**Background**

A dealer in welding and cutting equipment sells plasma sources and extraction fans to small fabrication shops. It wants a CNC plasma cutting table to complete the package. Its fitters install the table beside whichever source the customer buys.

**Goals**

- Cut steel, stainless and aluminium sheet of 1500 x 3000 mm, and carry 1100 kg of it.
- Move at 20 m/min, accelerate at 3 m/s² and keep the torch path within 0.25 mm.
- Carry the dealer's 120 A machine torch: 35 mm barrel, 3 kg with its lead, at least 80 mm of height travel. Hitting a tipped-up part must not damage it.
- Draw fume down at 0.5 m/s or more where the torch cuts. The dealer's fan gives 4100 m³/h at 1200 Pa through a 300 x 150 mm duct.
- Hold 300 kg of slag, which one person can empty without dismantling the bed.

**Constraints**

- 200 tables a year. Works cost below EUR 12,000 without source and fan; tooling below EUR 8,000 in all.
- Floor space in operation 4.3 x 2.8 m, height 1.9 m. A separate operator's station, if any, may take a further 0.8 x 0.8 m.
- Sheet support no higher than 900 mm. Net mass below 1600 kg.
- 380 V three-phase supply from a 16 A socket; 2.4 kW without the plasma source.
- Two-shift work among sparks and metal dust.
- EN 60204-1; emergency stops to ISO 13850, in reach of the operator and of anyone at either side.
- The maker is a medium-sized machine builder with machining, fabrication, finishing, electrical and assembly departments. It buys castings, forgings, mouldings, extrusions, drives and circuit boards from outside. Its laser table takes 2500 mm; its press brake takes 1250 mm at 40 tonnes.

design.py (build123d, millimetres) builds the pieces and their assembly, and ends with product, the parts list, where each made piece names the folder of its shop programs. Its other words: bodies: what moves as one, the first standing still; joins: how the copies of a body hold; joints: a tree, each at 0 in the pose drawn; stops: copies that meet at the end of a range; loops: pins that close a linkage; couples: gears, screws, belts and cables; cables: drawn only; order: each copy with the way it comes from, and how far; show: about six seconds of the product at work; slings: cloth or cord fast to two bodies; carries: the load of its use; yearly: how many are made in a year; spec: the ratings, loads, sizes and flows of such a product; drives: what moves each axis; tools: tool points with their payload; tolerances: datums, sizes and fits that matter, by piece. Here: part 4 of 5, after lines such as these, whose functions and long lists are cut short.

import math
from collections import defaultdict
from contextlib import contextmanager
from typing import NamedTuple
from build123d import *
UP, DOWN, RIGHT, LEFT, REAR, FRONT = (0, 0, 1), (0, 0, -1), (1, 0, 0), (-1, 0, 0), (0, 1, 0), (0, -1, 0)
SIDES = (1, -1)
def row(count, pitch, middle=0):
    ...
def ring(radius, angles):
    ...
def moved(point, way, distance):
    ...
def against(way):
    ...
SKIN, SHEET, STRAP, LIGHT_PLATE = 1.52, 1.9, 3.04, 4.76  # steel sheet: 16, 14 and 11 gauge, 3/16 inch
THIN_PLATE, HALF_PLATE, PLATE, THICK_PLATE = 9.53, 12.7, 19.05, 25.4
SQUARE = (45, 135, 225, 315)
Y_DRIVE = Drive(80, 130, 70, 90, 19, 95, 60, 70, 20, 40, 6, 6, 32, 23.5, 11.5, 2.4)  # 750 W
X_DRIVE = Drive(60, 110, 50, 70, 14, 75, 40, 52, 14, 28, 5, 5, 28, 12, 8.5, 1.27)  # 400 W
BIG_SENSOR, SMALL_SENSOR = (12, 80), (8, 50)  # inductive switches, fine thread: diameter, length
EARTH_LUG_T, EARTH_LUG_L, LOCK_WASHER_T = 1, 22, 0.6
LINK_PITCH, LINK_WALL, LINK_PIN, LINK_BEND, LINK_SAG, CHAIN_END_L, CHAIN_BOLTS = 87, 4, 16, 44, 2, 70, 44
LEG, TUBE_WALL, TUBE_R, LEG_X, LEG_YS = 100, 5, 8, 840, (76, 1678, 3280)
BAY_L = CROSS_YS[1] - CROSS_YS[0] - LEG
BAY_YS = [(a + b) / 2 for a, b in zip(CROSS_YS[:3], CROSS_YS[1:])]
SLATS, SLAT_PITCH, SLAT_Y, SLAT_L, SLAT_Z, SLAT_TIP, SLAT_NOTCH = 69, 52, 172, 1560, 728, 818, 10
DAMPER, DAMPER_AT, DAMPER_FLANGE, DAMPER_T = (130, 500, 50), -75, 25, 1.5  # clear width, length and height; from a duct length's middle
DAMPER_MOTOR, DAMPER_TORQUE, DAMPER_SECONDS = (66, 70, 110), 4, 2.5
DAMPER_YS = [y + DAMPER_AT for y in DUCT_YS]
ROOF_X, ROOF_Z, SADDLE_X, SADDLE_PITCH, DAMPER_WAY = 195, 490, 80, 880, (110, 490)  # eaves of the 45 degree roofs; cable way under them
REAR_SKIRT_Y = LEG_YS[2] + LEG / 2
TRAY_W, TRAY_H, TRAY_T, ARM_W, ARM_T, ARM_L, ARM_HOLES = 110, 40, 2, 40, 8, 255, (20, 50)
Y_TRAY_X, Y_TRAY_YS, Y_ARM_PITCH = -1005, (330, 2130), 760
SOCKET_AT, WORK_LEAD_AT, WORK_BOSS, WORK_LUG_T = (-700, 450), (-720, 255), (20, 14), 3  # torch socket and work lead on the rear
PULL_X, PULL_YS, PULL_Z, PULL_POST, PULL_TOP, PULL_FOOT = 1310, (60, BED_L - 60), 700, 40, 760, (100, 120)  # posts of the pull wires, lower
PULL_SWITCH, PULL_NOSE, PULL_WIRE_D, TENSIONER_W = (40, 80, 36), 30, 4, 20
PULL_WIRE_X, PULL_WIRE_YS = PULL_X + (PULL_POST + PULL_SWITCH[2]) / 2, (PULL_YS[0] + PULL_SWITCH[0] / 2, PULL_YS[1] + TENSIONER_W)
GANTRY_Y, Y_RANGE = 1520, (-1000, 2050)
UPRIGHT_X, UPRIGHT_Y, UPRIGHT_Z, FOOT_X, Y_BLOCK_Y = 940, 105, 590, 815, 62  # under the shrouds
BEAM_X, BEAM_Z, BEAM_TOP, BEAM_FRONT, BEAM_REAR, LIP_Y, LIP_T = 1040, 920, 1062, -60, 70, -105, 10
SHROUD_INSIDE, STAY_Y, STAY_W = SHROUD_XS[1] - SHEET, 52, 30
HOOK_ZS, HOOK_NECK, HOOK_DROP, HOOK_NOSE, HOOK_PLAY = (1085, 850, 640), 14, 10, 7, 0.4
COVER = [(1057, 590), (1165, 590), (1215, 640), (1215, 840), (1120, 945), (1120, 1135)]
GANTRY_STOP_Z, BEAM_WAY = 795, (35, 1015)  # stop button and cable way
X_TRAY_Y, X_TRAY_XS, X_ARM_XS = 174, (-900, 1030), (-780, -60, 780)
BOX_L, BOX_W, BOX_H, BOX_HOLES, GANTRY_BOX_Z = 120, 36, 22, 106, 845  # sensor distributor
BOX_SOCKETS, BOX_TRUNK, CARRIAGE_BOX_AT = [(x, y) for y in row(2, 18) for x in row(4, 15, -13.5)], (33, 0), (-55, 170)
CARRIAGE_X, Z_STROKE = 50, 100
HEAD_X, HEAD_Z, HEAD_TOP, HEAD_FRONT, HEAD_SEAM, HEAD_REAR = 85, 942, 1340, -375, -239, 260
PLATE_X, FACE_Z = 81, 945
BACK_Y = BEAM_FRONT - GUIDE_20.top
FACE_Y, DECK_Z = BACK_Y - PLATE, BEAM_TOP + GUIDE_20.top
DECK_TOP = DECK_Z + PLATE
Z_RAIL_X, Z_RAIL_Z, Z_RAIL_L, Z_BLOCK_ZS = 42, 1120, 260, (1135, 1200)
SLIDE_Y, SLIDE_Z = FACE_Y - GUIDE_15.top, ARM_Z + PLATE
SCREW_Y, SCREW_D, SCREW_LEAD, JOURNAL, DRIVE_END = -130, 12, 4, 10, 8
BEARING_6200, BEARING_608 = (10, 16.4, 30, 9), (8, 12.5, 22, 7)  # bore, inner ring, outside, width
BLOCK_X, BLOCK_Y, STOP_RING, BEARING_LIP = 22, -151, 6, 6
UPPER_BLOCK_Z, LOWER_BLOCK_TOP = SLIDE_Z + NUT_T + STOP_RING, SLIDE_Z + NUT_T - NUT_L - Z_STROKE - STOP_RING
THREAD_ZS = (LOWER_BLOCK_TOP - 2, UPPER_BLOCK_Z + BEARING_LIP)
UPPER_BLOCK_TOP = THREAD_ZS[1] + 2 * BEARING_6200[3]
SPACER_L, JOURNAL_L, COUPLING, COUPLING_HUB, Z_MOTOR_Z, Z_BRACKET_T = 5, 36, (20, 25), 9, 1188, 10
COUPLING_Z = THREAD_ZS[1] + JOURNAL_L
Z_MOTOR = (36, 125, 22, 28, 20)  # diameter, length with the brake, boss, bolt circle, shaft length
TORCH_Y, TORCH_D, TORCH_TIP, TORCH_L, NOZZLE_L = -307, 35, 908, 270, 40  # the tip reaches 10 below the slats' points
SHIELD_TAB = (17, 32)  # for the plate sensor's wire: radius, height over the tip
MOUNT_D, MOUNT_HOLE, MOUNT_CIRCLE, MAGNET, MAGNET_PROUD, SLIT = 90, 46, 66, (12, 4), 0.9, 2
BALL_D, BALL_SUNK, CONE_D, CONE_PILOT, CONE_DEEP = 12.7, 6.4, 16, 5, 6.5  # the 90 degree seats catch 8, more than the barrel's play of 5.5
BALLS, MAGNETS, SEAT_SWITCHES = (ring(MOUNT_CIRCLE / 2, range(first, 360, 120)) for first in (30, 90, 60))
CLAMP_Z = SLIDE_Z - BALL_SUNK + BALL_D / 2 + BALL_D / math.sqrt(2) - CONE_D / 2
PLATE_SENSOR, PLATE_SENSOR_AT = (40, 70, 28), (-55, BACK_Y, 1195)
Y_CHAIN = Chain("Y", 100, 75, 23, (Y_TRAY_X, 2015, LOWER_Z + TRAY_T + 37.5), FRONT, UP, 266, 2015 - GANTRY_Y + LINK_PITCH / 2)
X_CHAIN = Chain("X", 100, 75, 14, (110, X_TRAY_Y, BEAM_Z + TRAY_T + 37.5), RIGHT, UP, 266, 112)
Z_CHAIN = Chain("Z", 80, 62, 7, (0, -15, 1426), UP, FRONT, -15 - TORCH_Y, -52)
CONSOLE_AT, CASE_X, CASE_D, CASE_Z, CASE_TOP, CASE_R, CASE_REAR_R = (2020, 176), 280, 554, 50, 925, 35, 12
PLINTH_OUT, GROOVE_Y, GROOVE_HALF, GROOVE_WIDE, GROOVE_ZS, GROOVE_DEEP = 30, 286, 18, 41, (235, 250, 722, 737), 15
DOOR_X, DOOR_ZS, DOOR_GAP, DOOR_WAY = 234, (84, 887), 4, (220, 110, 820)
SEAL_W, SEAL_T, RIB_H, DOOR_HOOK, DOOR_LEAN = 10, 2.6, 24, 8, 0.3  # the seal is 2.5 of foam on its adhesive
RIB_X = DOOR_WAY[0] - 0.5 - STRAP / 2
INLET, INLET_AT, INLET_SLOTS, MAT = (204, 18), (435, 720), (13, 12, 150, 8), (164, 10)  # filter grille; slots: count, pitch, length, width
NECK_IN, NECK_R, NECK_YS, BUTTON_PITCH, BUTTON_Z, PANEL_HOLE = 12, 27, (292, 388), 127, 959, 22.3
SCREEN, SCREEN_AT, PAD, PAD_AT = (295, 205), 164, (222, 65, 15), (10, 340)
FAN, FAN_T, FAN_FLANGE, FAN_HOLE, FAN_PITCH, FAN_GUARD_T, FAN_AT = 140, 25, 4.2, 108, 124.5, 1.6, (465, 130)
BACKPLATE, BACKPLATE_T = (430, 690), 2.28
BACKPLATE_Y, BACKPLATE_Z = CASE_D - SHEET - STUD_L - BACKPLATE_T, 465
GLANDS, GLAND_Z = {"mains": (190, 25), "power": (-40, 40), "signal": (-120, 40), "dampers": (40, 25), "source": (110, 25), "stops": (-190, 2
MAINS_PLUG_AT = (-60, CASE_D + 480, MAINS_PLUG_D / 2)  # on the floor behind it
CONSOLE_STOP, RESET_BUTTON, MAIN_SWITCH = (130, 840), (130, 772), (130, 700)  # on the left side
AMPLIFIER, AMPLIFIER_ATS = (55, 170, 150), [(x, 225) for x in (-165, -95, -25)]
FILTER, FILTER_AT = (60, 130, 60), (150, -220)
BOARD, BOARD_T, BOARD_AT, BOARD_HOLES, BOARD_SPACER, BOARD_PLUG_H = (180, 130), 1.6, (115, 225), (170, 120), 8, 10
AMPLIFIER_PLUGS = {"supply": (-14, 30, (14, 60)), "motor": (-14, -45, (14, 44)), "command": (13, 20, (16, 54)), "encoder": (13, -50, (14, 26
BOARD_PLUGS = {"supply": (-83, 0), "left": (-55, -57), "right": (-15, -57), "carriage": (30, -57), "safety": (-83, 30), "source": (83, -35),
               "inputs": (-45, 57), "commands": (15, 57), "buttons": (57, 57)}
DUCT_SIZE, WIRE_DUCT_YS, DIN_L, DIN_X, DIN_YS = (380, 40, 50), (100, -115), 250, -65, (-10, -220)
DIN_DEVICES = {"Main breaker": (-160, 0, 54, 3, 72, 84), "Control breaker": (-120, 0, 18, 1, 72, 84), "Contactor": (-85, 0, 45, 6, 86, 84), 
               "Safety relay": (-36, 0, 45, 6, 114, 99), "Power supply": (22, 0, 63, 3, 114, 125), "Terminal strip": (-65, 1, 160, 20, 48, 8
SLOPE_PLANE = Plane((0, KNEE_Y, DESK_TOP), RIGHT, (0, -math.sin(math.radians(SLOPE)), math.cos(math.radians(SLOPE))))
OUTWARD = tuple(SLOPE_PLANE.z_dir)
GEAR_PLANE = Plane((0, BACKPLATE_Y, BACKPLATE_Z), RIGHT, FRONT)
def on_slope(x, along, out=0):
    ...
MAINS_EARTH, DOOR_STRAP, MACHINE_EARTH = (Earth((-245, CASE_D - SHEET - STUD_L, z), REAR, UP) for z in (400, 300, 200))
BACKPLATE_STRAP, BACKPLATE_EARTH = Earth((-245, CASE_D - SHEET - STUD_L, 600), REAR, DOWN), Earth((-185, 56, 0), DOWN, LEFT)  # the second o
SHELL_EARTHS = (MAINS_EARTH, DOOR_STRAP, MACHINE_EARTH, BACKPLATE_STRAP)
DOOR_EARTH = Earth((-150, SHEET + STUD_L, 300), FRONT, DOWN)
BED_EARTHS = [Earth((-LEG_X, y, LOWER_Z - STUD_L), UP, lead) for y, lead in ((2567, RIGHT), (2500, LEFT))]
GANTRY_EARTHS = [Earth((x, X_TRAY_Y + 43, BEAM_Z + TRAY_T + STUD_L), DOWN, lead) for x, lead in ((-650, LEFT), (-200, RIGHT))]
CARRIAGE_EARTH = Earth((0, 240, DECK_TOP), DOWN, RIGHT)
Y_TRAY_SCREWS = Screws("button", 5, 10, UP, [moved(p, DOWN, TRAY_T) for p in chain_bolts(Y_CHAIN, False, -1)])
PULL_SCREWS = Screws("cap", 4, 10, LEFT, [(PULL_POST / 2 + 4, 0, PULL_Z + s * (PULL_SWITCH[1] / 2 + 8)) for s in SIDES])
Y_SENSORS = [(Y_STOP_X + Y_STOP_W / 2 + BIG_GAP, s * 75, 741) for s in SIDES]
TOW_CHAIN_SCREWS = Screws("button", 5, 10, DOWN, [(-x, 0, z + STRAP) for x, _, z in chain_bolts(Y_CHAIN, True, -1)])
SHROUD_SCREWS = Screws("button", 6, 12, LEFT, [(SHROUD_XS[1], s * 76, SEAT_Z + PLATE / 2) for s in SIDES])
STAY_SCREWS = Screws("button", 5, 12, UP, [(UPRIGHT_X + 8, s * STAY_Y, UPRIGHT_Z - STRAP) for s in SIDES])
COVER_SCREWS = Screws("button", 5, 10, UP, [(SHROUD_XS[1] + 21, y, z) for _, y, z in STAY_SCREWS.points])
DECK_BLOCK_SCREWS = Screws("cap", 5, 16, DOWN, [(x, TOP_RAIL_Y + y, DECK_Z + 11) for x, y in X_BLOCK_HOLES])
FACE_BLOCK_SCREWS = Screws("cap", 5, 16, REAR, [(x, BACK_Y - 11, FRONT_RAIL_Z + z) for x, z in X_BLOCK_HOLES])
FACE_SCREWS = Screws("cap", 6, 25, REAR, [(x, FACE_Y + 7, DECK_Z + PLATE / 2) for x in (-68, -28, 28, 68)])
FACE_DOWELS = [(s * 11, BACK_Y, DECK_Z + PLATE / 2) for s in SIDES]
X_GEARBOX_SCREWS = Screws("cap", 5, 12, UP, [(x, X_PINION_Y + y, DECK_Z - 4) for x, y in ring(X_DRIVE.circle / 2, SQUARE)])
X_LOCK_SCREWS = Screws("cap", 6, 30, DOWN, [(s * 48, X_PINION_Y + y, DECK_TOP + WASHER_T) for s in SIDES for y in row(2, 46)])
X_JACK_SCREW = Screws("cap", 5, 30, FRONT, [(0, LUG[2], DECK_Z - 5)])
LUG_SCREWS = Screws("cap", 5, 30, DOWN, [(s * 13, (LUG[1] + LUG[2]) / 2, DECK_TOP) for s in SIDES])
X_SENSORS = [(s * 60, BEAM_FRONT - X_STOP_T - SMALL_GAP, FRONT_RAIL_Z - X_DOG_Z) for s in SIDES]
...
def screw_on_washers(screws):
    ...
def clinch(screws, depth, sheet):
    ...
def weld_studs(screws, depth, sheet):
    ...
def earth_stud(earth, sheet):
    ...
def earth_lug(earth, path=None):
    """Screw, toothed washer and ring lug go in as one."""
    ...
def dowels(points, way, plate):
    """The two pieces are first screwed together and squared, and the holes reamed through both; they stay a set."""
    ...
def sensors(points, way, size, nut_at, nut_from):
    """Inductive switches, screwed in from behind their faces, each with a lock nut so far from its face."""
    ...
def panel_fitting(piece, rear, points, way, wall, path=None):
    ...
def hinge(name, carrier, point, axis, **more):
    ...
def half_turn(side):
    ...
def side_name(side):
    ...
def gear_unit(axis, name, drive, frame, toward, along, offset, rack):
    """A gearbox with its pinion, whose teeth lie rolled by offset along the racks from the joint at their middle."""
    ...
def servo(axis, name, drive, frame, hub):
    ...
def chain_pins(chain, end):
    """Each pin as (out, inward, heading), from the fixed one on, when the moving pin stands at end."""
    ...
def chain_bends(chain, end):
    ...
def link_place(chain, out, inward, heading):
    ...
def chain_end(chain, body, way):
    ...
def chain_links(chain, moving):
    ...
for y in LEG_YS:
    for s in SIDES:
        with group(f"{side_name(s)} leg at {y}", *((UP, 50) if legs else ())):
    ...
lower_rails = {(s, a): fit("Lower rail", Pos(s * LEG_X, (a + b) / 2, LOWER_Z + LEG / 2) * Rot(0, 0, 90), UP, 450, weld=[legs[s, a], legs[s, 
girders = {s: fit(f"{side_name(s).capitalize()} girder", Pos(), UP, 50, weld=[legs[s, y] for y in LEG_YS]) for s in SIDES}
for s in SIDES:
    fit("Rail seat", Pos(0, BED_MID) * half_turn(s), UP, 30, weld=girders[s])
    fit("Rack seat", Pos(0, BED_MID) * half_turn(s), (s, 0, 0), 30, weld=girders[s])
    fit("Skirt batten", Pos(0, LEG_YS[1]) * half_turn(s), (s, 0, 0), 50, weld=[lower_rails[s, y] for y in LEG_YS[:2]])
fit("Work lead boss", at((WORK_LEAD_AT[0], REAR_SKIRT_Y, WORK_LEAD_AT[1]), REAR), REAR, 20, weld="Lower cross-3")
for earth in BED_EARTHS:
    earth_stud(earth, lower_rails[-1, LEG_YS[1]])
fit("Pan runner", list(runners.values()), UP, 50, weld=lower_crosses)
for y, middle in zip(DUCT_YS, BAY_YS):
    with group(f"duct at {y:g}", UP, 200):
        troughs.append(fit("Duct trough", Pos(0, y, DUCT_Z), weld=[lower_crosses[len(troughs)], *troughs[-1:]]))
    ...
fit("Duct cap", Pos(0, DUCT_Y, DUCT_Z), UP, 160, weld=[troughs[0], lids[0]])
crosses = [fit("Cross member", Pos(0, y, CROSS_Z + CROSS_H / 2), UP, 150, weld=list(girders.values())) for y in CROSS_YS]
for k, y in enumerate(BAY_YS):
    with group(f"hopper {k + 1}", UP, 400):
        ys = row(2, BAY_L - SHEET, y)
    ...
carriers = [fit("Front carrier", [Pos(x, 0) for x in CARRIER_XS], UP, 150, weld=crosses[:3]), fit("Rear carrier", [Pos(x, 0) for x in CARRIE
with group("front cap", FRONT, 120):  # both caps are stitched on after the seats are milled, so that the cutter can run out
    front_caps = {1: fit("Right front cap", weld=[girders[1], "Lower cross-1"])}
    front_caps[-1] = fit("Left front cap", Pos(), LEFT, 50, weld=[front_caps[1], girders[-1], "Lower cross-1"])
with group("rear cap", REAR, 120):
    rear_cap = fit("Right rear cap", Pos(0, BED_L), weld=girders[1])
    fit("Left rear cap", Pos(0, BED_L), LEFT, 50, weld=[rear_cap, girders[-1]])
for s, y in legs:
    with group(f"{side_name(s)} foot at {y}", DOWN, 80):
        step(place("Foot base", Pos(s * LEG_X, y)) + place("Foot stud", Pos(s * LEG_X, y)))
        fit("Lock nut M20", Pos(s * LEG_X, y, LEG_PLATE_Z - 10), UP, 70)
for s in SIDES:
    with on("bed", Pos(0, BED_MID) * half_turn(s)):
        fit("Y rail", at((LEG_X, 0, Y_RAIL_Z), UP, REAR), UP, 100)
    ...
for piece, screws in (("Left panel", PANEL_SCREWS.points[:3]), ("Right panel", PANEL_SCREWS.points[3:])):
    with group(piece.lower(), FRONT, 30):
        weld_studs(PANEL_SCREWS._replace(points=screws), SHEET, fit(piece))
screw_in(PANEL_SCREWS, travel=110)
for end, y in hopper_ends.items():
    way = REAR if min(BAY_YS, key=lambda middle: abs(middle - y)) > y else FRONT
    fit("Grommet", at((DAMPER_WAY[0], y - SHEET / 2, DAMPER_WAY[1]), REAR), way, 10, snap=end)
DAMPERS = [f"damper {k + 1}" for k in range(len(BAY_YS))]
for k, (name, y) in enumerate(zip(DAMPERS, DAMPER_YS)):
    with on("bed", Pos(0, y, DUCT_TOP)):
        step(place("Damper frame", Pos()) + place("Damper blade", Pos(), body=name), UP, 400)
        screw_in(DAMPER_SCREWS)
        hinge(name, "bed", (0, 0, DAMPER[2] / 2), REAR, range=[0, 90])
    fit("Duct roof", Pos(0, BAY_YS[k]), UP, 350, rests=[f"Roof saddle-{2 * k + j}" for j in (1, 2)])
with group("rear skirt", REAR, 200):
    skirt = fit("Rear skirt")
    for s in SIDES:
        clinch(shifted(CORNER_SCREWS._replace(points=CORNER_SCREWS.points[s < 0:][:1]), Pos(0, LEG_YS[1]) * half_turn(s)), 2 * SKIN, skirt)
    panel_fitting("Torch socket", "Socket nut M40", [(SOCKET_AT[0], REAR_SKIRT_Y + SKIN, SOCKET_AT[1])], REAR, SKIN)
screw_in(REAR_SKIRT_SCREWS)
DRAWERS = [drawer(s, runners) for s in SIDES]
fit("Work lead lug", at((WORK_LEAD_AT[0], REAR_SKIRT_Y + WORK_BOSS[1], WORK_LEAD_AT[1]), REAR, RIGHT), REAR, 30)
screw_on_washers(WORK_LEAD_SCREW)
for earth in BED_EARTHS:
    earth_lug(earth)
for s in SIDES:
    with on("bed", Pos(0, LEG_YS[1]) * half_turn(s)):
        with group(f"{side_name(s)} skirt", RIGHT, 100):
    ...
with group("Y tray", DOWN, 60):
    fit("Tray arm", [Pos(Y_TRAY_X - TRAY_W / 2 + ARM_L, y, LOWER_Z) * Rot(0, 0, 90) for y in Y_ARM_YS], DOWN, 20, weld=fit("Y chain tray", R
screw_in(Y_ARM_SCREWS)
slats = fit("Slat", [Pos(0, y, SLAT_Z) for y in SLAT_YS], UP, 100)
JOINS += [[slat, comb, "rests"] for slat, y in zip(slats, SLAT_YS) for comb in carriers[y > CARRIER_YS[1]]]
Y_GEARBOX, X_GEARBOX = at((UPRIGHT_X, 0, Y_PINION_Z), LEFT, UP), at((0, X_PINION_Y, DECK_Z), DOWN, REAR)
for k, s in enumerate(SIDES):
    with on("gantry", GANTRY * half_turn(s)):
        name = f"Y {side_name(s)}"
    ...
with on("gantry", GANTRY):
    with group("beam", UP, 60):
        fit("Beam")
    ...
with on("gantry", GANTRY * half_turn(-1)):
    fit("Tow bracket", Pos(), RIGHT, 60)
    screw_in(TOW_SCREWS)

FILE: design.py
chain_end(Y_CHAIN, "bed", UP)
screw_in(Y_TRAY_SCREWS)
chain_end(Y_CHAIN, "gantry", DOWN)
with on("gantry", GANTRY * half_turn(-1)):
    screw_in(TOW_CHAIN_SCREWS)
chain_links(Y_CHAIN, "gantry")

# carriage, lifter and torch
with on("carriage", CARRIAGE):
    with group("carriage deck", UP, 60):
        deck = fit("Carriage deck")
        with group("X gearbox", DOWN, 110):
            hub = gear_unit("X", "X", X_DRIVE, X_GEARBOX, REAR, RIGHT, CARRIAGE_X, x_rack)
            fit("X motor plate", Pos(), DOWN, 50)
            screw_in(X_GEARBOX_SCREWS)
        screw_on_washers(X_LOCK_SCREWS)
        fit("Jack lug", Pos(), DOWN, 20)
        screw_in(LUG_SCREWS)
        screw_in(X_JACK_SCREW)
        dowels(FACE_DOWELS, FRONT, deck)
        fit("Sensor box", at((*CARRIAGE_BOX_AT, DECK_TOP), UP, REAR), UP, 30)
        screw_in(CARRIAGE_BOX_SCREWS)
        earth_lug(CARRIAGE_EARTH)
    screw_in(DECK_BLOCK_SCREWS)
    servo("X", "X", X_DRIVE, X_GEARBOX, hub)
    with group("lifter", FRONT, 60):
        fit("Carriage face")
        fit("X striker", Pos(), REAR, 20)
        screw_in(STRIKER_SCREWS)
        fit("Plate sensor", at(PLATE_SENSOR_AT, REAR, RIGHT), REAR, 20)
        screw_in(PLATE_SENSOR_SCREWS)
        fit("Z rail", [at((s * Z_RAIL_X, FACE_Y, Z_RAIL_Z), FRONT, UP) for s in SIDES], FRONT, 30)
        screw_in(Z_RAIL_SCREWS)
        lower = fit("Lower bearing block", Pos(), FRONT, 50)
        screw_in(LOWER_BLOCK_SCREWS)
        with group("spindle", path=[(0, 0, 22), (0, -100, 0)]):
            spindle, nut = place("Ball screw", Pos(0, SCREW_Y), body="Z screw") + place("Ball nut", Pos(0, SCREW_Y, SLIDE_Z), body="slide")
            step([spindle, nut])
            with on("slide"):
                arm = fit("Torch arm", Pos(), DOWN, 170)
                screw_in(NUT_SCREWS)
                fit("Ball", [Pos(x, TORCH_Y + y, SLIDE_Z - BALL_SUNK + BALL_D / 2) for x, y in BALLS], UP, 15, glue=arm)
                lower_magnets = fit("Magnet", [Pos(x, TORCH_Y + y, SLIDE_Z - MAGNET[1]) for x, y in MAGNETS], UP, 15, glue=arm)
            lower_ring = fit("Stop ring", Pos(0, SCREW_Y, LOWER_BLOCK_TOP), DOWN, 25, glue=lower)
            where = Pos(0, SCREW_Y, THREAD_ZS[0] - BEARING_608[3])
            step(place("Bearing 608 outer", where) + place("Bearing 608 inner", where, body="Z screw"), DOWN, 20)
            with group("fixed bearing", UP, 80):
                upper = fit("Upper bearing block")
                for k in range(2):
                    where = Pos(0, SCREW_Y, THREAD_ZS[1] + k * BEARING_6200[3])
                    step(place("Bearing 6200 outer", where) + place("Bearing 6200 inner", where, body="Z screw"), UP, 30)
                fit("Bearing cap", Pos(), UP, 10)
                screw_in(BEARING_CAP_SCREWS)
                upper_ring = fit("Upper stop ring", Pos(0, SCREW_Y, UPPER_BLOCK_Z - STOP_RING), DOWN, 20, glue=upper)
            with on("Z screw", Pos(0, SCREW_Y)):
                fit("Bearing spacer", Pos(0, 0, UPPER_BLOCK_TOP), UP, 45)
                fit("Lock nut M10x1", Pos(0, 0, UPPER_BLOCK_TOP + SPACER_L), UP, 40)
                coupling = fit("Coupling", Pos(0, 0, COUPLING_Z), UP, 20, clamp=spindle)
        screw_in(UPPER_BLOCK_SCREWS)
        JOINS += [["Bearing 608 inner-1", spindle, "press"], ["Z motor shaft-1", coupling, "clamp"]]
        with group("Z motor", UP, 30):
            step(place("Z motor", Pos(0, SCREW_Y, Z_MOTOR_Z)) + place("Z motor shaft", Pos(0, SCREW_Y, Z_MOTOR_Z), body="Z screw"))
            fit("Z motor bracket", Pos(), DOWN, 40)
            screw_in(Z_MOTOR_SCREWS)
        screw_in(Z_BRACKET_SCREWS)
        sensors(Z_SENSORS, REAR, SMALL_SENSOR, BACK_Y - Z_SENSORS[0][1], REAR)
        sensors(X_SENSORS, FRONT, SMALL_SENSOR, X_SENSORS[0][1] - FACE_Y, FRONT)
    screw_in(FACE_BLOCK_SCREWS)
    screw_in(FACE_SCREWS, travel=120)
    for z, nipple in zip(Z_BLOCK_ZS, (DOWN, UP)):
        fit("Z runner block", [at((s * Z_RAIL_X, FACE_Y, z), FRONT, nipple) for s in SIDES], UP, 250, body="slide")
    hinge("Z screw", "carriage", (0, SCREW_Y, UPPER_BLOCK_TOP), UP)
    COUPLES.append({"follows": "Z screw", "drive": "Z", "ratio": -360 / SCREW_LEAD, "between": [spindle, nut], "unit": True})
    STOPS += [{"joint": "Z", "at": -Z_STROKE, "between": [nut, lower_ring]}, {"joint": "Z", "at": 0, "between": [nut, upper_ring]}]
    with on("slide"):
        with group("slide", FRONT, 40):
            fit("Z slide")
            fit("Z flag", Pos(), REAR, 20)
            screw_in(FLAG_SCREWS)
        screw_in(SLIDE_SCREWS)
        screw_in(TORCH_ARM_SCREWS)
    fit("Splash guard", Pos(), FRONT, 280)
    screw_in(SPLASH_SCREWS)
    with on("slide"):
        with group("torch", UP, 200):
            clamp = fit("Torch clamp")
            upper_magnets = fit("Magnet", [Pos(x, TORCH_Y + y, CLAMP_Z - MAGNET_PROUD) for x, y in MAGNETS], DOWN, 15, glue=clamp)
            # glued with the clamp on its balls and a 0.2 foil between the magnets, so that only the balls touch; drawn without that gap
            JOINS += [[*pair, "magnet"] for pair in zip(upper_magnets, lower_magnets)]
            step(place("Torch", Pos(0, TORCH_Y, TORCH_TIP)) + place("Torch nozzle", Pos(0, TORCH_Y, TORCH_TIP)), UP, 220)
            JOINS.append(["Torch-1", clamp, "clamp"])
            screw_in(CLAMP_SCREW)
            sensors(TORCH_SENSORS, UP, SMALL_SENSOR, PLATE, UP)
        fit("Chain riser", Pos(), UP, 120)
        screw_in(RISER_SCREWS)
    chain_end(Z_CHAIN, "slide", UP)
    screw_in(RISER_CHAIN_SCREWS, body="slide")

    # bellows and covers
    BELLOWS_L = {s: BEAM_X - s * CARRIAGE_X - PLATE_X - STRAP for s in SIDES}
    for k, s in enumerate(SIDES):
        frame = fit("Bellows frame", Pos((s - 1) * (PLATE_X + STRAP / 2), 0), (s, 0, 0), 30)
        screw_in(FRAME_SCREWS[k])
        start = PLATE_X + STRAP if s > 0 else -BEAM_X - CARRIAGE_X
        fit(f"{side_name(s).capitalize()} bellows", Pos(start, 0), UP, 200, glue=[frame, f"Beam end plate-{k + 1}"])
    with group("carriage cover", UP, 450):
        roof = fit("Carriage roof")
        for s in SIDES:
            with group(f"{side_name(s)} carriage side", (s, 0, 0), 40):
                side = fit(f"{side_name(s).capitalize()} carriage side", weld=roof)
                clinch(HEAD_SCREWS._replace(points=[p for p in HEAD_SCREWS.points if s * p[0] > 0]), 2 * SKIN, side)
                if s > 0:
                    fit("Chain hood", Pos(), RIGHT, 30, weld=side)
                else:
                    clinch(SERVICE_SCREWS, 2 * SKIN, side)
        fit("Chain collar", Pos(), UP, 30, weld=roof)
    screw_in(ROOF_SCREWS)
    screw_in(TAIL_SCREWS)
    chain_end(Z_CHAIN, "carriage", UP)
    screw_in(COLLAR_SCREWS)
    chain_links(Z_CHAIN, "slide")
    fit("Service lid", Pos(), LEFT, 30)
    screw_in(SERVICE_SCREWS)
    with group("head cover", FRONT, 160):
        fit("Head window", Pos(), REAR, 160, glue=fit("Head cover"))
    screw_in(HEAD_SCREWS)
with on("gantry", GANTRY):
    chain_end(X_CHAIN, "carriage", RIGHT)
    with on("carriage", Pos(CARRIAGE_X, 0)):
        screw_in(HOOD_SCREWS)
    chain_links(X_CHAIN, "carriage")
    for s in SIDES:
        with on("gantry", half_turn(s)):
            with group(f"{side_name(s)} shroud", RIGHT, 260):
                wall = fit("Shroud wall")
                fit("Shroud stay", [Pos(0, y) for y in row(2, 2 * STAY_Y)], DOWN, 20, weld=wall)
                fit("Rear shroud band", Pos(), LEFT, 30, weld=[wall, fit("Front shroud band", Pos(), LEFT, 30, weld=wall)])
            screw_in(SHROUD_SCREWS)
            screw_in(STAY_SCREWS)
            with group(f"{side_name(s)} motor cover", path=[(0, 0, HOOK_DROP + 1), (160, 0, 0)]):
                band = fit("Cover band")
                clinch(COVER_SCREWS, STRAP + SKIN, band)
                fit("Rear cover cheek", Pos(), REAR, 110, weld=[band, fit("Front cover cheek", Pos(), FRONT, 110, weld=band)])
                panel_fitting("Stop button", "Stop contacts", [(COVER[2][0], 0, GANTRY_STOP_Z)], RIGHT, SKIN)
            screw_in(COVER_SCREWS)

# console
with on("bed", CONSOLE):
    with group("console", UP, 50):
        deck = fit("Plinth deck", Pos(0, CASE_D / 2, CASE_Z - STRAP))
        for s in SIDES:
            fit("Plinth rim", Pos(0, CASE_D / 2) * half_turn(s), DOWN, 60, weld=deck)
        with group("front shell", UP, 30):
            front = fit("Front shell", weld=deck)
            seal_frame = fit("Seal frame", Pos(), REAR, 300, weld=fit("Door frame", Pos(), REAR, 300, weld=front))
        with group("rear shell", UP, 30):
            rear = fit("Rear shell", weld=deck)
            weld_studs(BACKPLATE_SCREWS, BACKPLATE_T, rear)
            for earth in SHELL_EARTHS:
                earth_stud(earth, rear)
            clinch(INLET_SCREWS, INLET[1] + SHEET, rear)
        for s in SIDES:
            fit("Groove channel", Pos(0, GROOVE_Y) * half_turn(s), UP, 900, weld=[front, rear])
        top = fit("Cabinet top", Pos(0, 0, CASE_TOP - SHEET), UP, 20, weld=[front, rear])
        necks = [fit("Front neck", Pos(), UP, 30, weld=top), fit("Rear neck", Pos(), UP, 90, weld=top)]
        desk = fit("Desk tray", Pos(), UP, 30, weld=necks)
        desk_front = fit("Desk front", Pos(), UP, 140, weld=desk)
        housing = fit("Screen housing", Pos(), UP, 200, weld=desk)
        with group("desk panel", UP, 100):
            panel = fit("Desk panel", weld=[desk, desk_front, housing])
            weld_studs(SCREEN_SCREWS, 2, panel)
        clinch(DOOR_SCREWS, 3 * SHEET, seal_frame)
        clinch(HATCH_SCREWS, SKIN + SHEET, housing)
        with group("inlet filter", LEFT, 30):
            inlet = at((-CASE_X, *INLET_AT), LEFT, FRONT)
            fit("Filter grille", inlet)
            fit("Filter mat", inlet, RIGHT, 20)
        screw_in(INLET_SCREWS)
        panel_fitting("Push button", "Button contacts", [(x, NECK_IN, BUTTON_Z) for x in row(4, BUTTON_PITCH)], FRONT, SHEET, [(0, 80, 0), (0, 0, -300), (0, -300, 0)])
        by_the_door = [(150, 0, 0), (0, 0, -100), (0, -300, 0)]
        panel_fitting("Stop button", "Stop contacts", [(-CASE_X, *CONSOLE_STOP)], LEFT, SHEET, by_the_door)
        panel_fitting("Push button", "Button contacts", [(-CASE_X, *RESET_BUTTON)], LEFT, SHEET, by_the_door)
        panel_fitting("Main switch", "Main switch contacts", [(-CASE_X, *MAIN_SWITCH)], LEFT, SHEET, by_the_door)
        for name, (x, thread) in GLANDS.items():
            panel_fitting("Source socket" if name == "source" else f"Gland M{thread}", f"{'Socket' if name == 'source' else 'Gland'} nut M{thread}", [(x, CASE_D, GLAND_Z)], REAR, SHEET, [(0, -40, 0), (0, 0, 100), (0, -600, 0)])
        for earth in SHELL_EARTHS:
            earth_lug(earth, [(0, -60, 0), (100, 0, 0), (0, -560, 0)])
        for piece, wall in (("Fan guard", SHEET), ("Fan", SHEET + FAN_GUARD_T)):
            fit(piece, at((CASE_X - wall, *FAN_AT), LEFT, UP), path=[(-150, 0, 0), (0, 0, 120), (0, -600, 0)])
        screw_in(FAN_SCREWS)
        fit("Nylon nut M4", behind(FAN_SCREWS, SHEET + FAN_GUARD_T + FAN_T), path=[(-20, 0, 0), (0, -30, 0), (-110, 0, 0), (0, 0, 120), (0, -600, 0)])
        with on("bed", SLOPE_PLANE.location):
            step(place("Controller", Pos(0, SCREEN_AT, -SHEET)) + place("Screen", Pos(0, SCREEN_AT, -SHEET)), DOWN, 150)
            fit("Height controller", Pos(*PAD_AT), UP, 20)
        screw_in(SCREEN_SCREWS)
        screw_in(PAD_SCREWS)
        fit("Hatch", Pos(), against(OUTWARD), 20)
        screw_in(HATCH_SCREWS)
        with on("bed", GEAR_PLANE.location), group("backplate", UP, 600):
            backplate = fit("Backplate")
            for screws in GEAR_SCREWS:
                clinch(screws, screws.points[0][2] + BACKPLATE_T, backplate)
            fit("Wire duct", [Pos(0, y) for y in WIRE_DUCT_YS], UP, 20)
            screw_in(WIRE_DUCT_SCREWS)
            din_rails = fit("DIN rail", [Pos(DIN_X, y) for y in DIN_YS], UP, 20)
            screw_in(DIN_SCREWS)
            for piece, (x, k, *_) in list(DIN_DEVICES.items())[::-1]:
                fit(piece, Pos(x, DIN_YS[k]), LEFT, 320, clamp=din_rails[k])  # its own spring clip
            fit("Servo drive", [Pos(*p) for p in AMPLIFIER_ATS], UP, 20)
            screw_in(AMPLIFIER_SCREWS)
            fit("Mains filter", Pos(*FILTER_AT), UP, 20)
            screw_in(FILTER_SCREWS)
            fit("Board spacer", [Pos(x, y) for x, y, _ in BOARD_SCREWS.points], UP, 20)
            fit("Interface board", Pos(*BOARD_AT, BOARD_SPACER), UP, 30)
            screw_in(BOARD_SCREWS)
            earth_lug(BACKPLATE_EARTH)
        screw_in(BACKPLATE_SCREWS)
        fit("Door seal", Pos(), FRONT, 20, glue=seal_frame)
        with group("door", path=[(0, 0, DOOR_HOOK + 1), (0, -60, 0)]):
            door = fit("Door")
            fit("Door rib", [Pos(s * RIB_X, 0) for s in SIDES], REAR, 30, weld=door)
            earth_stud(DOOR_EARTH, door)
            earth_lug(DOOR_EARTH)
        STEPS[-1][-1]["turn"] = {"at": spot((0, SHEET, DOOR_ZS[0])), "axis": list(RIGHT), "angle": DOOR_LEAN}
        screw_in(DOOR_SCREWS)

    fit("Mains plug", at(MAINS_PLUG_AT, REAR), UP, 80)

# pull wires, on posts that are anchored to the floor
for s in SIDES:
    posts, pull_set = [Pos(s * PULL_X, y) * half_turn(s) for y in PULL_YS], []
    for piece, post in zip(("Pull switch", "Wire tensioner"), posts):
        with on("bed", post):
            with group(f"{side_name(s)} {piece.lower()} post", UP, 50):
                fit("Wire post", Pos(), UP, 50, weld=fit("Post plate"))
            pull_set += place(piece, at((PULL_POST / 2, 0, PULL_Z), RIGHT, (0, s, 0)))
    step(pull_set + place("Pull wire", at((s * PULL_WIRE_X, PULL_WIRE_YS[0], PULL_Z), REAR)), (s, 0, 0), 30)  # the wire comes threaded through both, with its ferrules crimped on
    for post in posts:
        with on("bed", post):
            screw_in(PULL_SCREWS)


# ---------------------------------------------------------------- cables
# Each is one line for all its cores, and is tied to the end brackets of each chain that it runs through.
# The torch lead isn't tied at the Z chain's moving end: it slides in the arch when the torch lifts or tips.
POWER_D, ENCODER_D, SIGNAL_D, LIFTER_D, TORCH_LEAD_D, SENSOR_D, MAINS_D, WIRE_D, EARTH_D = 9, 7, 8, 6, 14, 4, 13, 5, 4
CABLE_BEND = 3.4  # diameters
CABLES = []


def run(d, *corners):
    """A cable laid over corners, as points with their directions; the corners are rounded."""
    p = [Vector(c) for c in corners]
    ways = [(b - a).normalized() for a, b in zip(p, p[1:])]
    points = [(p[0], ways[0])]
    for c, u, v in zip(p[1:], ways, ways[1:]):
        leg = CABLE_BEND * d * math.tan(math.radians(u.get_angle(v)) / 2)
        points += [(c - u * leg, u), (c + v * leg, v)]
    return [[LINKS[-1][0], spot(q), turned_way(w)] for q, w in points + [(p[-1], ways[-1])]]


def through_chain(chain, across, inward):
    points = []
    for k, pin in enumerate(chain_pins(chain, chain.end)[:-1]):
        with on(f"{chain.name} link {k + 1}", link_place(chain, *pin)):
            points.append([LINKS[-1][0], spot((LINK_PITCH / 2, across, inward)), turned_way(RIGHT)])
    return points


def cable(d, *lengths, finish="black rubber"):
    CABLES.append({"d": d, "finish": finish, "through": [point for length in lengths for point in length]})


def on_backplate(x, y, out):
    return tuple(GEAR_PLANE.from_local_coords((x, y, out)))


def terminal(device, pole, side):
    x, rail, width, poles, depth, height = DIN_DEVICES[device]
    return on_backplate(row(poles, width / poles, x)[pole], DIN_YS[rail] + side * (height / 2 - 10), depth - 22)


def drive_plug(k, name):
    x, y, _ = AMPLIFIER_PLUGS[name]
    return on_backplate(AMPLIFIER_ATS[k][0] + x, AMPLIFIER_ATS[k][1] + y, AMPLIFIER[2] + 14)


def board_plug(name):
    return on_backplate(BOARD_AT[0] + BOARD_PLUGS[name][0], BOARD_AT[1] + BOARD_PLUGS[name][1], BOARD_SPACER + BOARD_T + BOARD_PLUG_H)


def ahead(point, y):
    return point[0], y, point[2]


def to_gantry(d, start, gland, seat_at, across, inward):
    """From a terminal in the console over the floor, and through the Y chain; seat_at is its place in the gland."""
    x, z = GLANDS[gland][0] + seat_at[0], GLAND_Z + seat_at[1]
    front = 300 + across - inward
    with on("bed", CONSOLE):
        inside = run(d, start, ahead(start, front), (x, front, z), (x, CASE_D + 60, z))
        x, y, z = inside[-1][1]
    floor = inward + 12
    return inside + run(d, (x, y + 20, z), (x, y + 70, z), (1940 + across, 1100 + across / 3, floor), (900 + across / 2, 2600 + across, floor), (Y_TRAY_X - across, 2600 + across, floor),
                        *into_y_chain(across, inward)) + through_chain(Y_CHAIN, -across, inward)


def into_y_chain(across, inward):
    x, (_, y, z) = Y_TRAY_X - across, Y_CHAIN.start
    return (x, y + 430, inward + 12), (x, y + 190, z + inward), (x, y + LINK_PITCH / 2, z + inward)


def off_y_chain(across, inward, y):
    x, z = Y_TRAY_X - across, Y_CHAIN.start[2] + Y_CHAIN.span - inward
    return (x, 0, z), (x, y, z)


def up_left_shroud(across, height, y):
    x = Y_TRAY_X - across
    return *off_y_chain(across, -7, 105), (x, 105, height), (x, y, height)


def through_beam(y, z):
    return (-1091, y, z), (-1091, y, BEAM_WAY[1]), (1091, y, BEAM_WAY[1])


def to_carriage(d, across, lane):
    """From the Y chain up behind the left shroud, along the tray and through the X chain."""
    y, floor, (x, _, z) = X_TRAY_Y + lane, BEAM_Z + TRAY_T + d / 2, X_CHAIN.start
    with on("gantry", GANTRY):
        return run(d, *off_y_chain(across, 7, 228), (Y_TRAY_X - across, y, z), (-860, y, z), (-700, y, floor), (x - 300, y, floor), (x - 150, y, z), (x - LINK_PITCH / 2, y, z)) + through_chain(X_CHAIN, lane, 0)


def off_x_chain(lane, x):
    y, z = X_TRAY_Y + lane, X_CHAIN.start[2] + X_CHAIN.span
    return (HEAD_X + 45, y, z), (x, y, z)


def plug_of(drive, frame, k, side=1):
    return tuple((half_turn(side) * frame * Pos(0, 0, -drive.gearbox_l) * Pos(servo_plugs(drive)[k])).position)


def gantry_socket(side, socket):
    return side * (UPRIGHT_X + PLATE + BOX_H), socket[0], GANTRY_BOX_Z + socket[1]


def carriage_socket(socket, out=0):
    return CARRIAGE_BOX_AT[0] - socket[1], CARRIAGE_BOX_AT[1] + socket[0], DECK_TOP + BOX_H + out


def onto(point, way, distance):
    return moved(point, against(way), distance), point


def into_lug(earth, distance=25):
    return onto(moved(moved(earth.point, earth.lead, EARTH_LUG_L), earth.way, -3), against(earth.lead), distance)


def earth_wire(*lengths):
    cable(EARTH_D, *lengths, finish="green rubber")


POWER_SEATS, SIGNAL_SEATS = ring(8.5, SQUARE), ring(9.5, range(0, 360, 60))
SEAT_LANES, SHIELD_LANE = (-4, -18, -11), -25  # across the Z chain
with on("gantry", GANTRY):  # the two Y drives, their switches and their stop buttons
    left = [run(POWER_D, *up_left_shroud(17, 775, 0), *onto(plug_of(Y_DRIVE, Y_GEARBOX, 0, -1), DOWN, 40.5)),
            run(ENCODER_D, *up_left_shroud(27, 787, 0), *onto(plug_of(Y_DRIVE, Y_GEARBOX, 1, -1), DOWN, 52.5)),
            run(SIGNAL_D, *up_left_shroud(37, GANTRY_BOX_Z, BOX_TRUNK[0]), gantry_socket(-1, BOX_TRUNK))]
    right = [run(POWER_D, *up_left_shroud(7, 799, 25), *through_beam(25, 799), (1091, 25, 900), *onto(plug_of(Y_DRIVE, Y_GEARBOX, 0), DOWN, 60)),
             run(ENCODER_D, *up_left_shroud(-3, 810, 36), *through_beam(36, 810), (1091, 36, 900), *onto(plug_of(Y_DRIVE, Y_GEARBOX, 1), DOWN, 90)),
             run(SIGNAL_D, *up_left_shroud(-13, 821, 46), *through_beam(46, 821), (1091, 46, GANTRY_BOX_Z), *onto(gantry_socket(1, BOX_TRUNK), LEFT, 45))]
    for s in SIDES:
        for (x, y, z), socket in zip(Y_SENSORS, (BOX_SOCKETS[7], BOX_SOCKETS[4])):
            cable(SENSOR_D, run(SENSOR_D, (s * (x + BIG_SENSOR[1]), y, z), (s * 1050, y, z), (s * 1050, y, GANTRY_BOX_Z + 21), *onto(gantry_socket(s, socket), (-s, 0, 0), 40)))
        x = COVER[2][0] - SKIN - 45
        for pole, lane, socket in ((-10, -62, BOX_SOCKETS[0]), (-2, -54, BOX_SOCKETS[1])):  # a lead for each channel of the stop button
            slack = [(s * 1140, pole, GANTRY_STOP_Z), (s * 1140, lane, 770), (s * 1140, lane, 620), (s * 1085, lane, 620), (s * 1085, lane, 805)]  # to unhook the cover
            cable(SENSOR_D, run(SENSOR_D, (s * x, pole, GANTRY_STOP_Z), *slack, *onto(gantry_socket(s, socket), (-s, 0, 0), 104)))
for k, (ends, lanes) in enumerate(((left, (17, 27, 37)), (right, (7, -3, -13)))):
    cable(POWER_D, to_gantry(POWER_D, drive_plug(k, "motor"), "power", POWER_SEATS[k], lanes[0], -7), ends[0], finish="orange rubber")
    cable(ENCODER_D, to_gantry(ENCODER_D, drive_plug(k, "encoder"), "signal", SIGNAL_SEATS[k], lanes[1], -7), ends[1], finish="grey rubber")
    cable(SIGNAL_D, to_gantry(SIGNAL_D, board_plug(("left", "right")[k]), "signal", SIGNAL_SEATS[3 + k], lanes[2], -7), ends[2])

with on("carriage", CARRIAGE):  # the X drive, the lifter and the torch
    x_plugs = [plug_of(X_DRIVE, X_GEARBOX, k) for k in range(2)]
    z_motor = (7.5, SCREW_Y + 15, Z_MOTOR_Z + Z_MOTOR[1] - 8)  # the lead leaves at the brake's side
    ends = [run(POWER_D, *off_x_chain(-30, 0), *onto(x_plugs[0], FRONT, 22)),
            run(ENCODER_D, *off_x_chain(-8, 0), *onto(x_plugs[1], FRONT, 25)),
            run(SIGNAL_D, *off_x_chain(3.5, 30), moved(carriage_socket(BOX_TRUNK, 55), RIGHT, 55), *onto(carriage_socket(BOX_TRUNK), DOWN, 55)),
            run(LIFTER_D, *off_x_chain(-19, 45), (45, 70, 1305), (35, -60, 1305), z_motor)]
    def up_z_chain(d, lane, *start):
        _, y, z = Z_CHAIN.start
        return run(d, *start, (lane, y, 1303), (lane, y, z - LINK_PITCH / 2)) + through_chain(Z_CHAIN, -lane, 0)

    torch_lead = up_z_chain(TORCH_LEAD_D, 14, *off_x_chain(25, 14), (14, 110, 1303))
    seat_leads = [up_z_chain(SENSOR_D, lane, carriage_socket(socket), carriage_socket(socket, 170), (lane, 60, 1303)) for lane, socket in zip(SEAT_LANES, BOX_SOCKETS[5:])]
    plate_sensor = [moved(PLATE_SENSOR_AT, (0, PLATE_SENSOR[2], s * 20), 1) for s in SIDES]
    shield_wire = up_z_chain(SENSOR_D, SHIELD_LANE, *onto(plate_sensor[0], FRONT, 20)[::-1], (SHIELD_LANE, plate_sensor[0][1] + 20, 1270))
    cable(SENSOR_D, run(SENSOR_D, plate_sensor[1], *onto(carriage_socket(BOX_SOCKETS[4]), DOWN, plate_sensor[1][2] - DECK_TOP - BOX_H)))
    for (x, y, z), socket in zip(Z_SENSORS, BOX_SOCKETS[:2]):
        cable(SENSOR_D, run(SENSOR_D, (x, y + SMALL_SENSOR[1], z), (x, 60, z), (x, *carriage_socket(socket, 45)[1:]), *onto(carriage_socket(socket), DOWN, 45)))
    for (x, y, z), socket in zip(X_SENSORS, BOX_SOCKETS[2:4]):
        s = math.copysign(1, x)
        cable(SENSOR_D, run(SENSOR_D, (x, y - SMALL_SENSOR[1], z), (x, -152, z), (s * 73, -152, z + 25), (s * 73, -152, 1285), (s * 50, -125, 1285), (s * 50, -40, 1285), (s * 66, 40, 1285),
                            (s * 66, 110, 1285), *onto(carriage_socket(socket), DOWN, 152)))
with on("slide", CARRIAGE):
    def down_z_chain(d, lane, *end):
        z = Z_CHAIN.start[2] + Z_CHAIN.end
        return run(d, (lane, TORCH_Y, z - LINK_PITCH / 2), (lane, TORCH_Y, z - LINK_PITCH), *end)

    torch_lead += down_z_chain(TORCH_LEAD_D, 14, *onto((0, TORCH_Y, TORCH_TIP + TORCH_L), DOWN, 40))
    for lead, lane, switch in zip(seat_leads, SEAT_LANES, TORCH_SENSORS):
        cable(SENSOR_D, lead, down_z_chain(SENSOR_D, lane, *onto(moved(switch, UP, SMALL_SENSOR[1]), DOWN, 70)))
    tab = (-SHIELD_TAB[0], TORCH_Y, TORCH_TIP + SHIELD_TAB[1])
    cable(SENSOR_D, shield_wire, down_z_chain(SENSOR_D, SHIELD_LANE, (-MOUNT_D / 2 - 15, TORCH_Y, 1200), *onto(tab, RIGHT, MOUNT_D / 2 + 15 - SHIELD_TAB[0])))
for d, start, gland, seat_at, across, lane, end, finish in (
        (POWER_D, drive_plug(2, "motor"), "power", POWER_SEATS[2], 25, -30, ends[0], "orange rubber"),
        (ENCODER_D, drive_plug(2, "encoder"), "signal", SIGNAL_SEATS[2], 3, -8, ends[1], "grey rubber"),
        (SIGNAL_D, board_plug("carriage"), "signal", SIGNAL_SEATS[5], -8, 3.5, ends[2], "black rubber"),
        (LIFTER_D, terminal("Terminal strip", 12, -1), "power", POWER_SEATS[3], 14, -19, ends[3], "black rubber")):
    cable(d, to_gantry(d, start, gland, seat_at, across, 7), to_carriage(d, across, lane), end, finish=finish)
socket = (SOCKET_AT[0], REAR_SKIRT_Y + SKIN - 14, SOCKET_AT[1])
cable(TORCH_LEAD_D, run(TORCH_LEAD_D, socket, moved(socket, FRONT, 160), (socket[0], 2950, 19), (Y_TRAY_X + 25, 2700, 19), *into_y_chain(-25, 7)),
      through_chain(Y_CHAIN, 25, 7), to_carriage(TORCH_LEAD_D, -25, 25), torch_lead)

with on("bed", CONSOLE):  # one cable to the rear damper, looped on to the other two under the roofs
    x, start = GLANDS["dampers"][0], terminal("Terminal strip", 14, -1)
    to_floor = run(POWER_D, start, ahead(start, 360), (x, 360, GLAND_Z), (x, CASE_D + 60, GLAND_Z))
    x, y, z = to_floor[-1][1]
way_x, way_z = DAMPER_WAY
motors = [(DAMPER_MOTOR[0] / 2, y + (DAMPER[1] + DAMPER_MOTOR[1]) / 2, way_z) for y in DAMPER_YS]
cable(POWER_D, to_floor, run(POWER_D, (x, y + 20, z), (x, y + 70, z), (1995, 1120, 5), (930, 2660, 5), (700, 2760, 5), (700, 2950, way_z), (700, LEG_YS[2], way_z), (way_x, LEG_YS[2], way_z),
                              *onto(moved(motors[2], REAR, 15), LEFT, way_x - motors[2][0])))
for rear, front in zip(motors[:0:-1], motors[-2::-1]):
    cable(POWER_D, run(POWER_D, *onto(moved(rear, FRONT, 15), LEFT, way_x - rear[0])[::-1], *onto(moved(front, REAR, 15), LEFT, way_x - front[0])))

with on("bed", CONSOLE):  # one cable to the right pull switch, looped on to the left one under the bed
    x, start = GLANDS["stops"][0], terminal("Safety relay", 4, -1)
    to_floor = run(POWER_D, start, ahead(start, 398), (x, 398, GLAND_Z), (x, CASE_D + 60, GLAND_Z))
    x, y, z = to_floor[-1][1]
near, far, under = PULL_YS[0] - 10, PULL_YS[0] + 10, PULL_Z - PULL_SWITCH[1] / 2
cable(POWER_D, to_floor, run(POWER_D, (x, y + 20, z), (x, y + 70, z), (1600, 900, 5), (1500, 200, 5), (PULL_WIRE_X, near, 60), (PULL_WIRE_X, near, under)))
cable(POWER_D, run(POWER_D, (PULL_WIRE_X, far, under), (PULL_WIRE_X, far, 60), (PULL_X + 20, 200, 5), (-PULL_X - 20, 200, 5), (-PULL_WIRE_X, far, 60), (-PULL_WIRE_X, far, under)))

with on("bed", CONSOLE):  # the earth, from the console to the bed, the gantry and the carriage
    x = GLANDS["power"][0]
    to_floor = run(EARTH_D, *into_lug(MACHINE_EARTH)[::-1], (-200, 400, 230), (x, 340, GLAND_Z), (x, CASE_D + 60, GLAND_Z))
    x, y, z = to_floor[-1][1]
lane, y_bed = -36, BED_EARTHS[0].point[1]
earth_wire(to_floor, run(EARTH_D, (x, y + 20, z), (x, y + 70, z), (1940 + lane, 1100 + lane / 3, 5), (900 + lane / 2, y_bed, 5), (-500, y_bed, 5), *into_lug(BED_EARTHS[0], 60)))
with on("gantry", GANTRY):
    y, z = GANTRY_EARTHS[0].point[1], X_CHAIN.start[2]
    up_to_tray = run(EARTH_D, *off_y_chain(lane, 7, 228), (Y_TRAY_X - lane, y, z), (-860, y, z), *into_lug(GANTRY_EARTHS[0], 60))
    from_tray = run(EARTH_D, *into_lug(GANTRY_EARTHS[1])[::-1], *[(X_CHAIN.start[0] - x, X_TRAY_Y + 37, z) for x in (150, LINK_PITCH / 2)]) + through_chain(X_CHAIN, 37, 0)
earth_wire(run(EARTH_D, *into_lug(BED_EARTHS[1], -LEG_X - EARTH_LUG_L - Y_TRAY_X + lane)[::-1], *into_y_chain(lane, 7)[1:]), through_chain(Y_CHAIN, -lane, 7), up_to_tray)
with on("carriage", CARRIAGE):
    onto_deck = run(EARTH_D, *off_x_chain(37, 60), *into_lug(CARRIAGE_EARTH, 60 - EARTH_LUG_L))
earth_wire(from_tray, onto_deck)

with on("bed", CONSOLE):  # wiring of the console
    def patch(d, a, b, y):
        cable(d, run(d, a, ahead(a, y), ahead(b, y), b), finish="grey rubber")

    def from_desk(d, start, x, end, y):
        """From the back of a unit in the sloped panel, down through the neck."""
        behind_it = moved(start, OUTWARD, -38)
        cable(d, run(d, start, behind_it, (x, 375, 1070), (x, y, 970), (x, y, 900), ahead(end, y), end), finish="grey rubber")

    def from_side(d, start, way, end, y):
        cable(d, run(d, *onto(start, against(way), 60)[::-1], ahead(end, y), end), finish="grey rubber")

    x, switch = GLANDS["mains"][0], (SHEET + 60 - CASE_X, *MAIN_SWITCH)
    filter_in, filter_out = (on_backplate(FILTER_AT[0], FILTER_AT[1] + s * 45, FILTER[2]) for s in (-1, 1))
    cable(MAINS_D, run(MAINS_D, MAINS_PLUG_AT, moved(MAINS_PLUG_AT, FRONT, 90), (x, CASE_D + 120, GLAND_Z), (x, 200, GLAND_Z), (-120, MAIN_SWITCH[0], 560), (-120, MAIN_SWITCH[0], MAIN_SWITCH[1] - 14), moved(switch, DOWN, 14)))
    from_side(SIGNAL_D, moved(switch, UP, 14), RIGHT, terminal("Main breaker", 1, 1), 400)
    patch(SIGNAL_D, terminal("Main breaker", 1, -1), filter_in, 400)
    patch(SIGNAL_D, filter_out, terminal("Contactor", 1, -1), 415)
    patch(WIRE_D, moved(filter_out, RIGHT, 15), terminal("Control breaker", 0, -1), 430)
    patch(WIRE_D, terminal("Control breaker", 0, 1), terminal("Power supply", 0, 1), 395)
    patch(WIRE_D, terminal("Power supply", 1, -1), terminal("Terminal strip", 19, 1), 420)
    patch(WIRE_D, terminal("Terminal strip", 18, 1), board_plug("supply"), 395)
    patch(WIRE_D, terminal("Terminal strip", 17, 1), terminal("Safety relay", 1, -1), 410)
    patch(WIRE_D, terminal("Safety relay", 0, -1), terminal("Contactor", 5, 1), 385)  # coil
    patch(WIRE_D, terminal("Safety relay", 2, -1), terminal("Contactor", 4, 1), 370)  # mirror contact, in the reset loop
    patch(WIRE_D, terminal("Terminal strip", 15, 1), terminal("Contactor", 3, -1), 425)  # 24 V to the fourth pole
    patch(WIRE_D, terminal("Contactor", 3, 1), terminal("Terminal strip", 13, 1), 355)  # and from it to the Z bridge and the dampers
    patch(LIFTER_D, terminal("Safety relay", 4, 1), board_plug("safety"), 410)
    earth_wire(run(EARTH_D, *into_lug(BACKPLATE_STRAP, BACKPLATE_STRAP.point[2] - EARTH_LUG_L - BACKPLATE_Z - BACKPLATE_EARTH.point[1])[::-1], on_backplate(*into_lug(BACKPLATE_EARTH)[1])))
    earth_wire(run(EARTH_D, *onto(moved(switch, DOWN, 24), LEFT, 30)[::-1], (MAINS_EARTH.point[0], 480, 520), *into_lug(MAINS_EARTH, 40)))  # the mains lead's earth core
    earth_wire(run(EARTH_D, *into_lug(DOOR_STRAP)[::-1], (-245, 400, 330), (-200, 380, 90), (-200, 60, 90), *into_lug(DOOR_EARTH, 60)))  # long enough to set the door aside
    from_side(WIRE_D, (SHEET + 45 - CASE_X, *CONSOLE_STOP), RIGHT, terminal("Safety relay", 0, 1), 270)
    from_side(SENSOR_D, (SHEET + 50 - CASE_X, *RESET_BUTTON), RIGHT, terminal("Safety relay", 2, 1), 255)
    from_side(SENSOR_D, (CASE_X - SHEET - FAN_GUARD_T - FAN_T + 2, *FAN_AT), LEFT, terminal("Terminal strip", 19, -1), 440)
    socket = (GLANDS["source"][0], CASE_D - 14, GLAND_Z)
    patch(SIGNAL_D, socket, board_plug("source"), 380)
    for k in range(3):
        patch(SIGNAL_D, terminal("Contactor", k, 1), drive_plug(k, "supply"), 340)
        from_desk(LIFTER_D, on_slope(-120 + 40 * k, SCREEN_AT - 60, -SHEET - 60), -120 + 40 * k, drive_plug(k, "command"), 320)
    for x, plug in ((50, "inputs"), (75, "commands")):
        from_desk(SIGNAL_D, on_slope(x, SCREEN_AT - 60, -SHEET - 60), x, board_plug(plug), 320)
    from_desk(WIRE_D, on_slope(-10, SCREEN_AT - 60, -SHEET - 60), -10, terminal("Terminal strip", 14, 1), 300)  # the three damper outputs
    from_desk(WIRE_D, on_slope(20, SCREEN_AT - 60, -SHEET - 60), 20, terminal("Terminal strip", 16, 1), 310)
    for x, end in ((-5, terminal("Terminal strip", 12, 1)), (5, board_plug("height"))):
        pad = (PAD_AT[0] + x, PAD_AT[1])
        cable(LIFTER_D, run(LIFTER_D, on_slope(*pad), on_slope(*pad, -95), on_slope(100 + x, 70, -95), (100 + x, 325, 985), (100 + x, 325, 900), ahead(end, 325), end), finish="grey rubber")
    for k, x in enumerate(row(4, BUTTON_PITCH)):
        end = moved(board_plug("buttons"), RIGHT, 7 * k - 10.5)
        cable(SENSOR_D, run(SENSOR_D, (x, NECK_IN + SHEET + 50, BUTTON_Z), (x, 120, BUTTON_Z), (x, 150, 890), ahead(end, 300), end), finish="grey rubber")


def chain_pose(x, y, z):
    return {f"{chain.name} link {k + 1}": (bend, bend - drawn, chain)
            for chain, travel in ((Y_CHAIN, -y), (X_CHAIN, x), (Z_CHAIN, z))
            for k, (bend, drawn) in enumerate(zip(chain_bends(chain, chain.end + travel)[:-1], chain_bends(chain, chain.end)))}


def show_steps(stations):
    steps, before = [], chain_pose(0, 0, 0)
    for x, y, z, seconds in stations:
        pose = chain_pose(x, y, z)
        free = [link for link, (bend, _, chain) in pose.items() if min(bend, before[link][0]) > math.degrees(2 * math.asin(LINK_PITCH / chain.span)) - 1]  # they close the loop
        move = {"X": round(x, 2), "Y": round(y, 2), "Z": z, **{link: round(turn, 2) for link, (_, turn, _) in pose.items() if link not in free}}
        move.update({name: 90 * (abs(GANTRY_Y + TORCH_Y + y - middle) < BAY_L / 2 + 150) for name, middle in zip(DAMPERS, BAY_YS)})  # open under the torch, and ahead of it
        steps.append({"move": move, "seconds": seconds, "steady": True})
        before = pose
    return steps


CUT_Z, OVAL, OVAL_STEPS = SLAT_TIP + 8 - TORCH_TIP, (500, 450), 36

SHOW = show_steps([(0, 0, CUT_Z / 2, 0.3), (0, 0, CUT_Z, 0.3)]
                  + [(OVAL[0] * x, OVAL[1] * (y - 1), CUT_Z, 0.15) for x, y in ring(1, [90 + 360 * (k + 1) / OVAL_STEPS for k in range(OVAL_STEPS)])]
                  + [(0, 0, CUT_Z / 2, 0.3), (0, 0, 0, 0.3)])

def copies(piece, shape):
    return [where * shape for where in PLACES[piece]]


if __name__ == "__main__":
    assembly = Compound(children=[
        *copies("Left bellows", make_bellows(BELLOWS_L[-1])),  # Left bellows
        *copies("Right bellows", make_bellows(BELLOWS_L[1])),  # Right bellows
        *copies("Leg plate", make_leg_plate()),  # Leg plate
        *copies("Leg", make_leg()),  # Leg
        *copies("Rear leg", make_rear_leg()),  # Rear leg
        *copies("Lower cross", make_lower_cross()),  # Lower cross
        *copies("Lower rail", make_lower_rail()),  # Lower rail
        *copies("Right girder", make_right_girder()),  # Right girder
        *copies("Left girder", make_left_girder()),  # Left girder
        *copies("Rail seat", make_rail_seat()),  # Rail seat
        *copies("Rack seat", make_rack_seat()),  # Rack seat
        *copies("Skirt batten", make_skirt_batten()),  # Skirt batten
        *copies("Pan runner", make_pan_runner()),  # Pan runner
        *copies("Tray arm", make_tray_arm()),  # Tray arm
        *copies("Y chain tray", make_y_chain_tray()),  # Y chain tray
        *copies("Cross member", make_cross_member()),  # Cross member
        *copies("Hopper end", make_hopper_end()),  # Hopper end
        *copies("Hopper side", make_hopper_side()),  # Hopper side
        *copies("Duct trough", make_duct_trough()),  # Duct trough
        *copies("Duct lid", make_duct_lid()),  # Duct lid
        *copies("Roof saddle", make_roof_saddle()),  # Roof saddle
        *copies("Duct roof", make_duct_roof()),  # Duct roof
        *copies("Duct cap", make_duct_cap()),  # Duct cap
        *copies("Front carrier", make_front_carrier()),  # Front carrier
        *copies("Rear carrier", make_rear_carrier()),  # Rear carrier
        *copies("Right front cap", make_right_front_cap()),  # Right front cap
        *copies("Left front cap", make_left_front_cap()),  # Left front cap
        *copies("Right rear cap", make_right_rear_cap()),  # Right rear cap
        *copies("Left rear cap", make_left_rear_cap()),  # Left rear cap
        *copies("Gantry foot", make_gantry_foot()),  # Gantry foot
        *copies("Y end stop", make_y_end_stop()),  # Y end stop
        *copies("Side border", make_side_border()),  # Side border
        *copies("Border lip", make_border_lip()),  # Border lip
        *copies("Left panel", make_left_panel()),  # Left panel
        *copies("Right panel", make_right_panel()),  # Right panel
        *copies("Slag pan", make_slag_pan()),  # Slag pan
        *copies("Pan front", make_pan_front()),  # Pan front
        *copies("Pan stand", make_pan_stand()),  # Pan stand
        *copies("Pan axle", make_pan_axle()),  # Pan axle
        *copies("Pan stop", make_pan_stop()),  # Pan stop
        *copies("Rear skirt", make_rear_skirt()),  # Rear skirt
        *copies("Middle skirt", make_middle_skirt()),  # Middle skirt
        *copies("Leading skirt", make_leading_skirt()),  # Leading skirt
        *copies("Trailing skirt", make_trailing_skirt()),  # Trailing skirt
        *copies("Slat", make_slat()),  # Slat
        *copies("Upright", make_upright()),  # Upright
        *copies("Y motor plate", make_y_motor_plate()),  # Y motor plate
        *copies("Pinion guard", make_pinion_guard()),  # Pinion guard
        *copies("Beam seat", make_beam_seat()),  # Beam seat
        *copies("Beam", make_beam()),  # Beam
        *copies("X end stop", make_x_end_stop()),  # X end stop
        *copies("Beam end plate", make_beam_end_plate()),  # Beam end plate
        *copies("X chain tray", make_x_chain_tray()),  # X chain tray
        *copies("Tow bracket", make_tow_bracket()),  # Tow bracket
        *copies("Carriage deck", make_carriage_deck()),  # Carriage deck
        *copies("X motor plate", make_x_motor_plate()),  # X motor plate
        *copies("Jack lug", make_jack_lug()),  # Jack lug
        *copies("X striker", make_x_striker()),  # X striker
        *copies("Carriage face", make_carriage_face()),  # Carriage face
        *copies("Lower bearing block", make_lower_bearing_block()),  # Lower bearing block
        *copies("Splash guard", make_splash_guard()),  # Splash guard
        *copies("Torch arm", make_torch_arm()),  # Torch arm
        *copies("Upper bearing block", make_upper_bearing_block()),  # Upper bearing block
        *copies("Bearing cap", make_bearing_cap()),  # Bearing cap
        *copies("Bearing spacer", make_bearing_spacer()),  # Bearing spacer
        *copies("Z motor bracket", make_z_motor_bracket()),  # Z motor bracket
        *copies("Z slide", make_z_slide()),  # Z slide
        *copies("Z flag", make_z_flag()),  # Z flag
        *copies("Torch clamp", make_torch_clamp()),  # Torch clamp
        *copies("Chain riser", make_chain_riser()),  # Chain riser
        *copies("Bellows frame", make_bellows_frame()),  # Bellows frame
        *copies("Carriage roof", make_carriage_roof()),  # Carriage roof
        *copies("Left carriage side", make_left_carriage_side()),  # Left carriage side
        *copies("Right carriage side", make_right_carriage_side()),  # Right carriage side
        *copies("Service lid", make_service_lid()),  # Service lid
        *copies("Chain hood", make_chain_hood()),  # Chain hood
        *copies("Chain collar", make_chain_collar()),  # Chain collar
        *copies("Head cover", make_head_cover()),  # Head cover
        *copies("Head window", make_head_window()),  # Head window
        *copies("Shroud wall", make_shroud_wall()),  # Shroud wall
        *copies("Shroud stay", make_shroud_stay()),  # Shroud stay
        *copies("Front shroud band", make_front_shroud_band()),  # Front shroud band
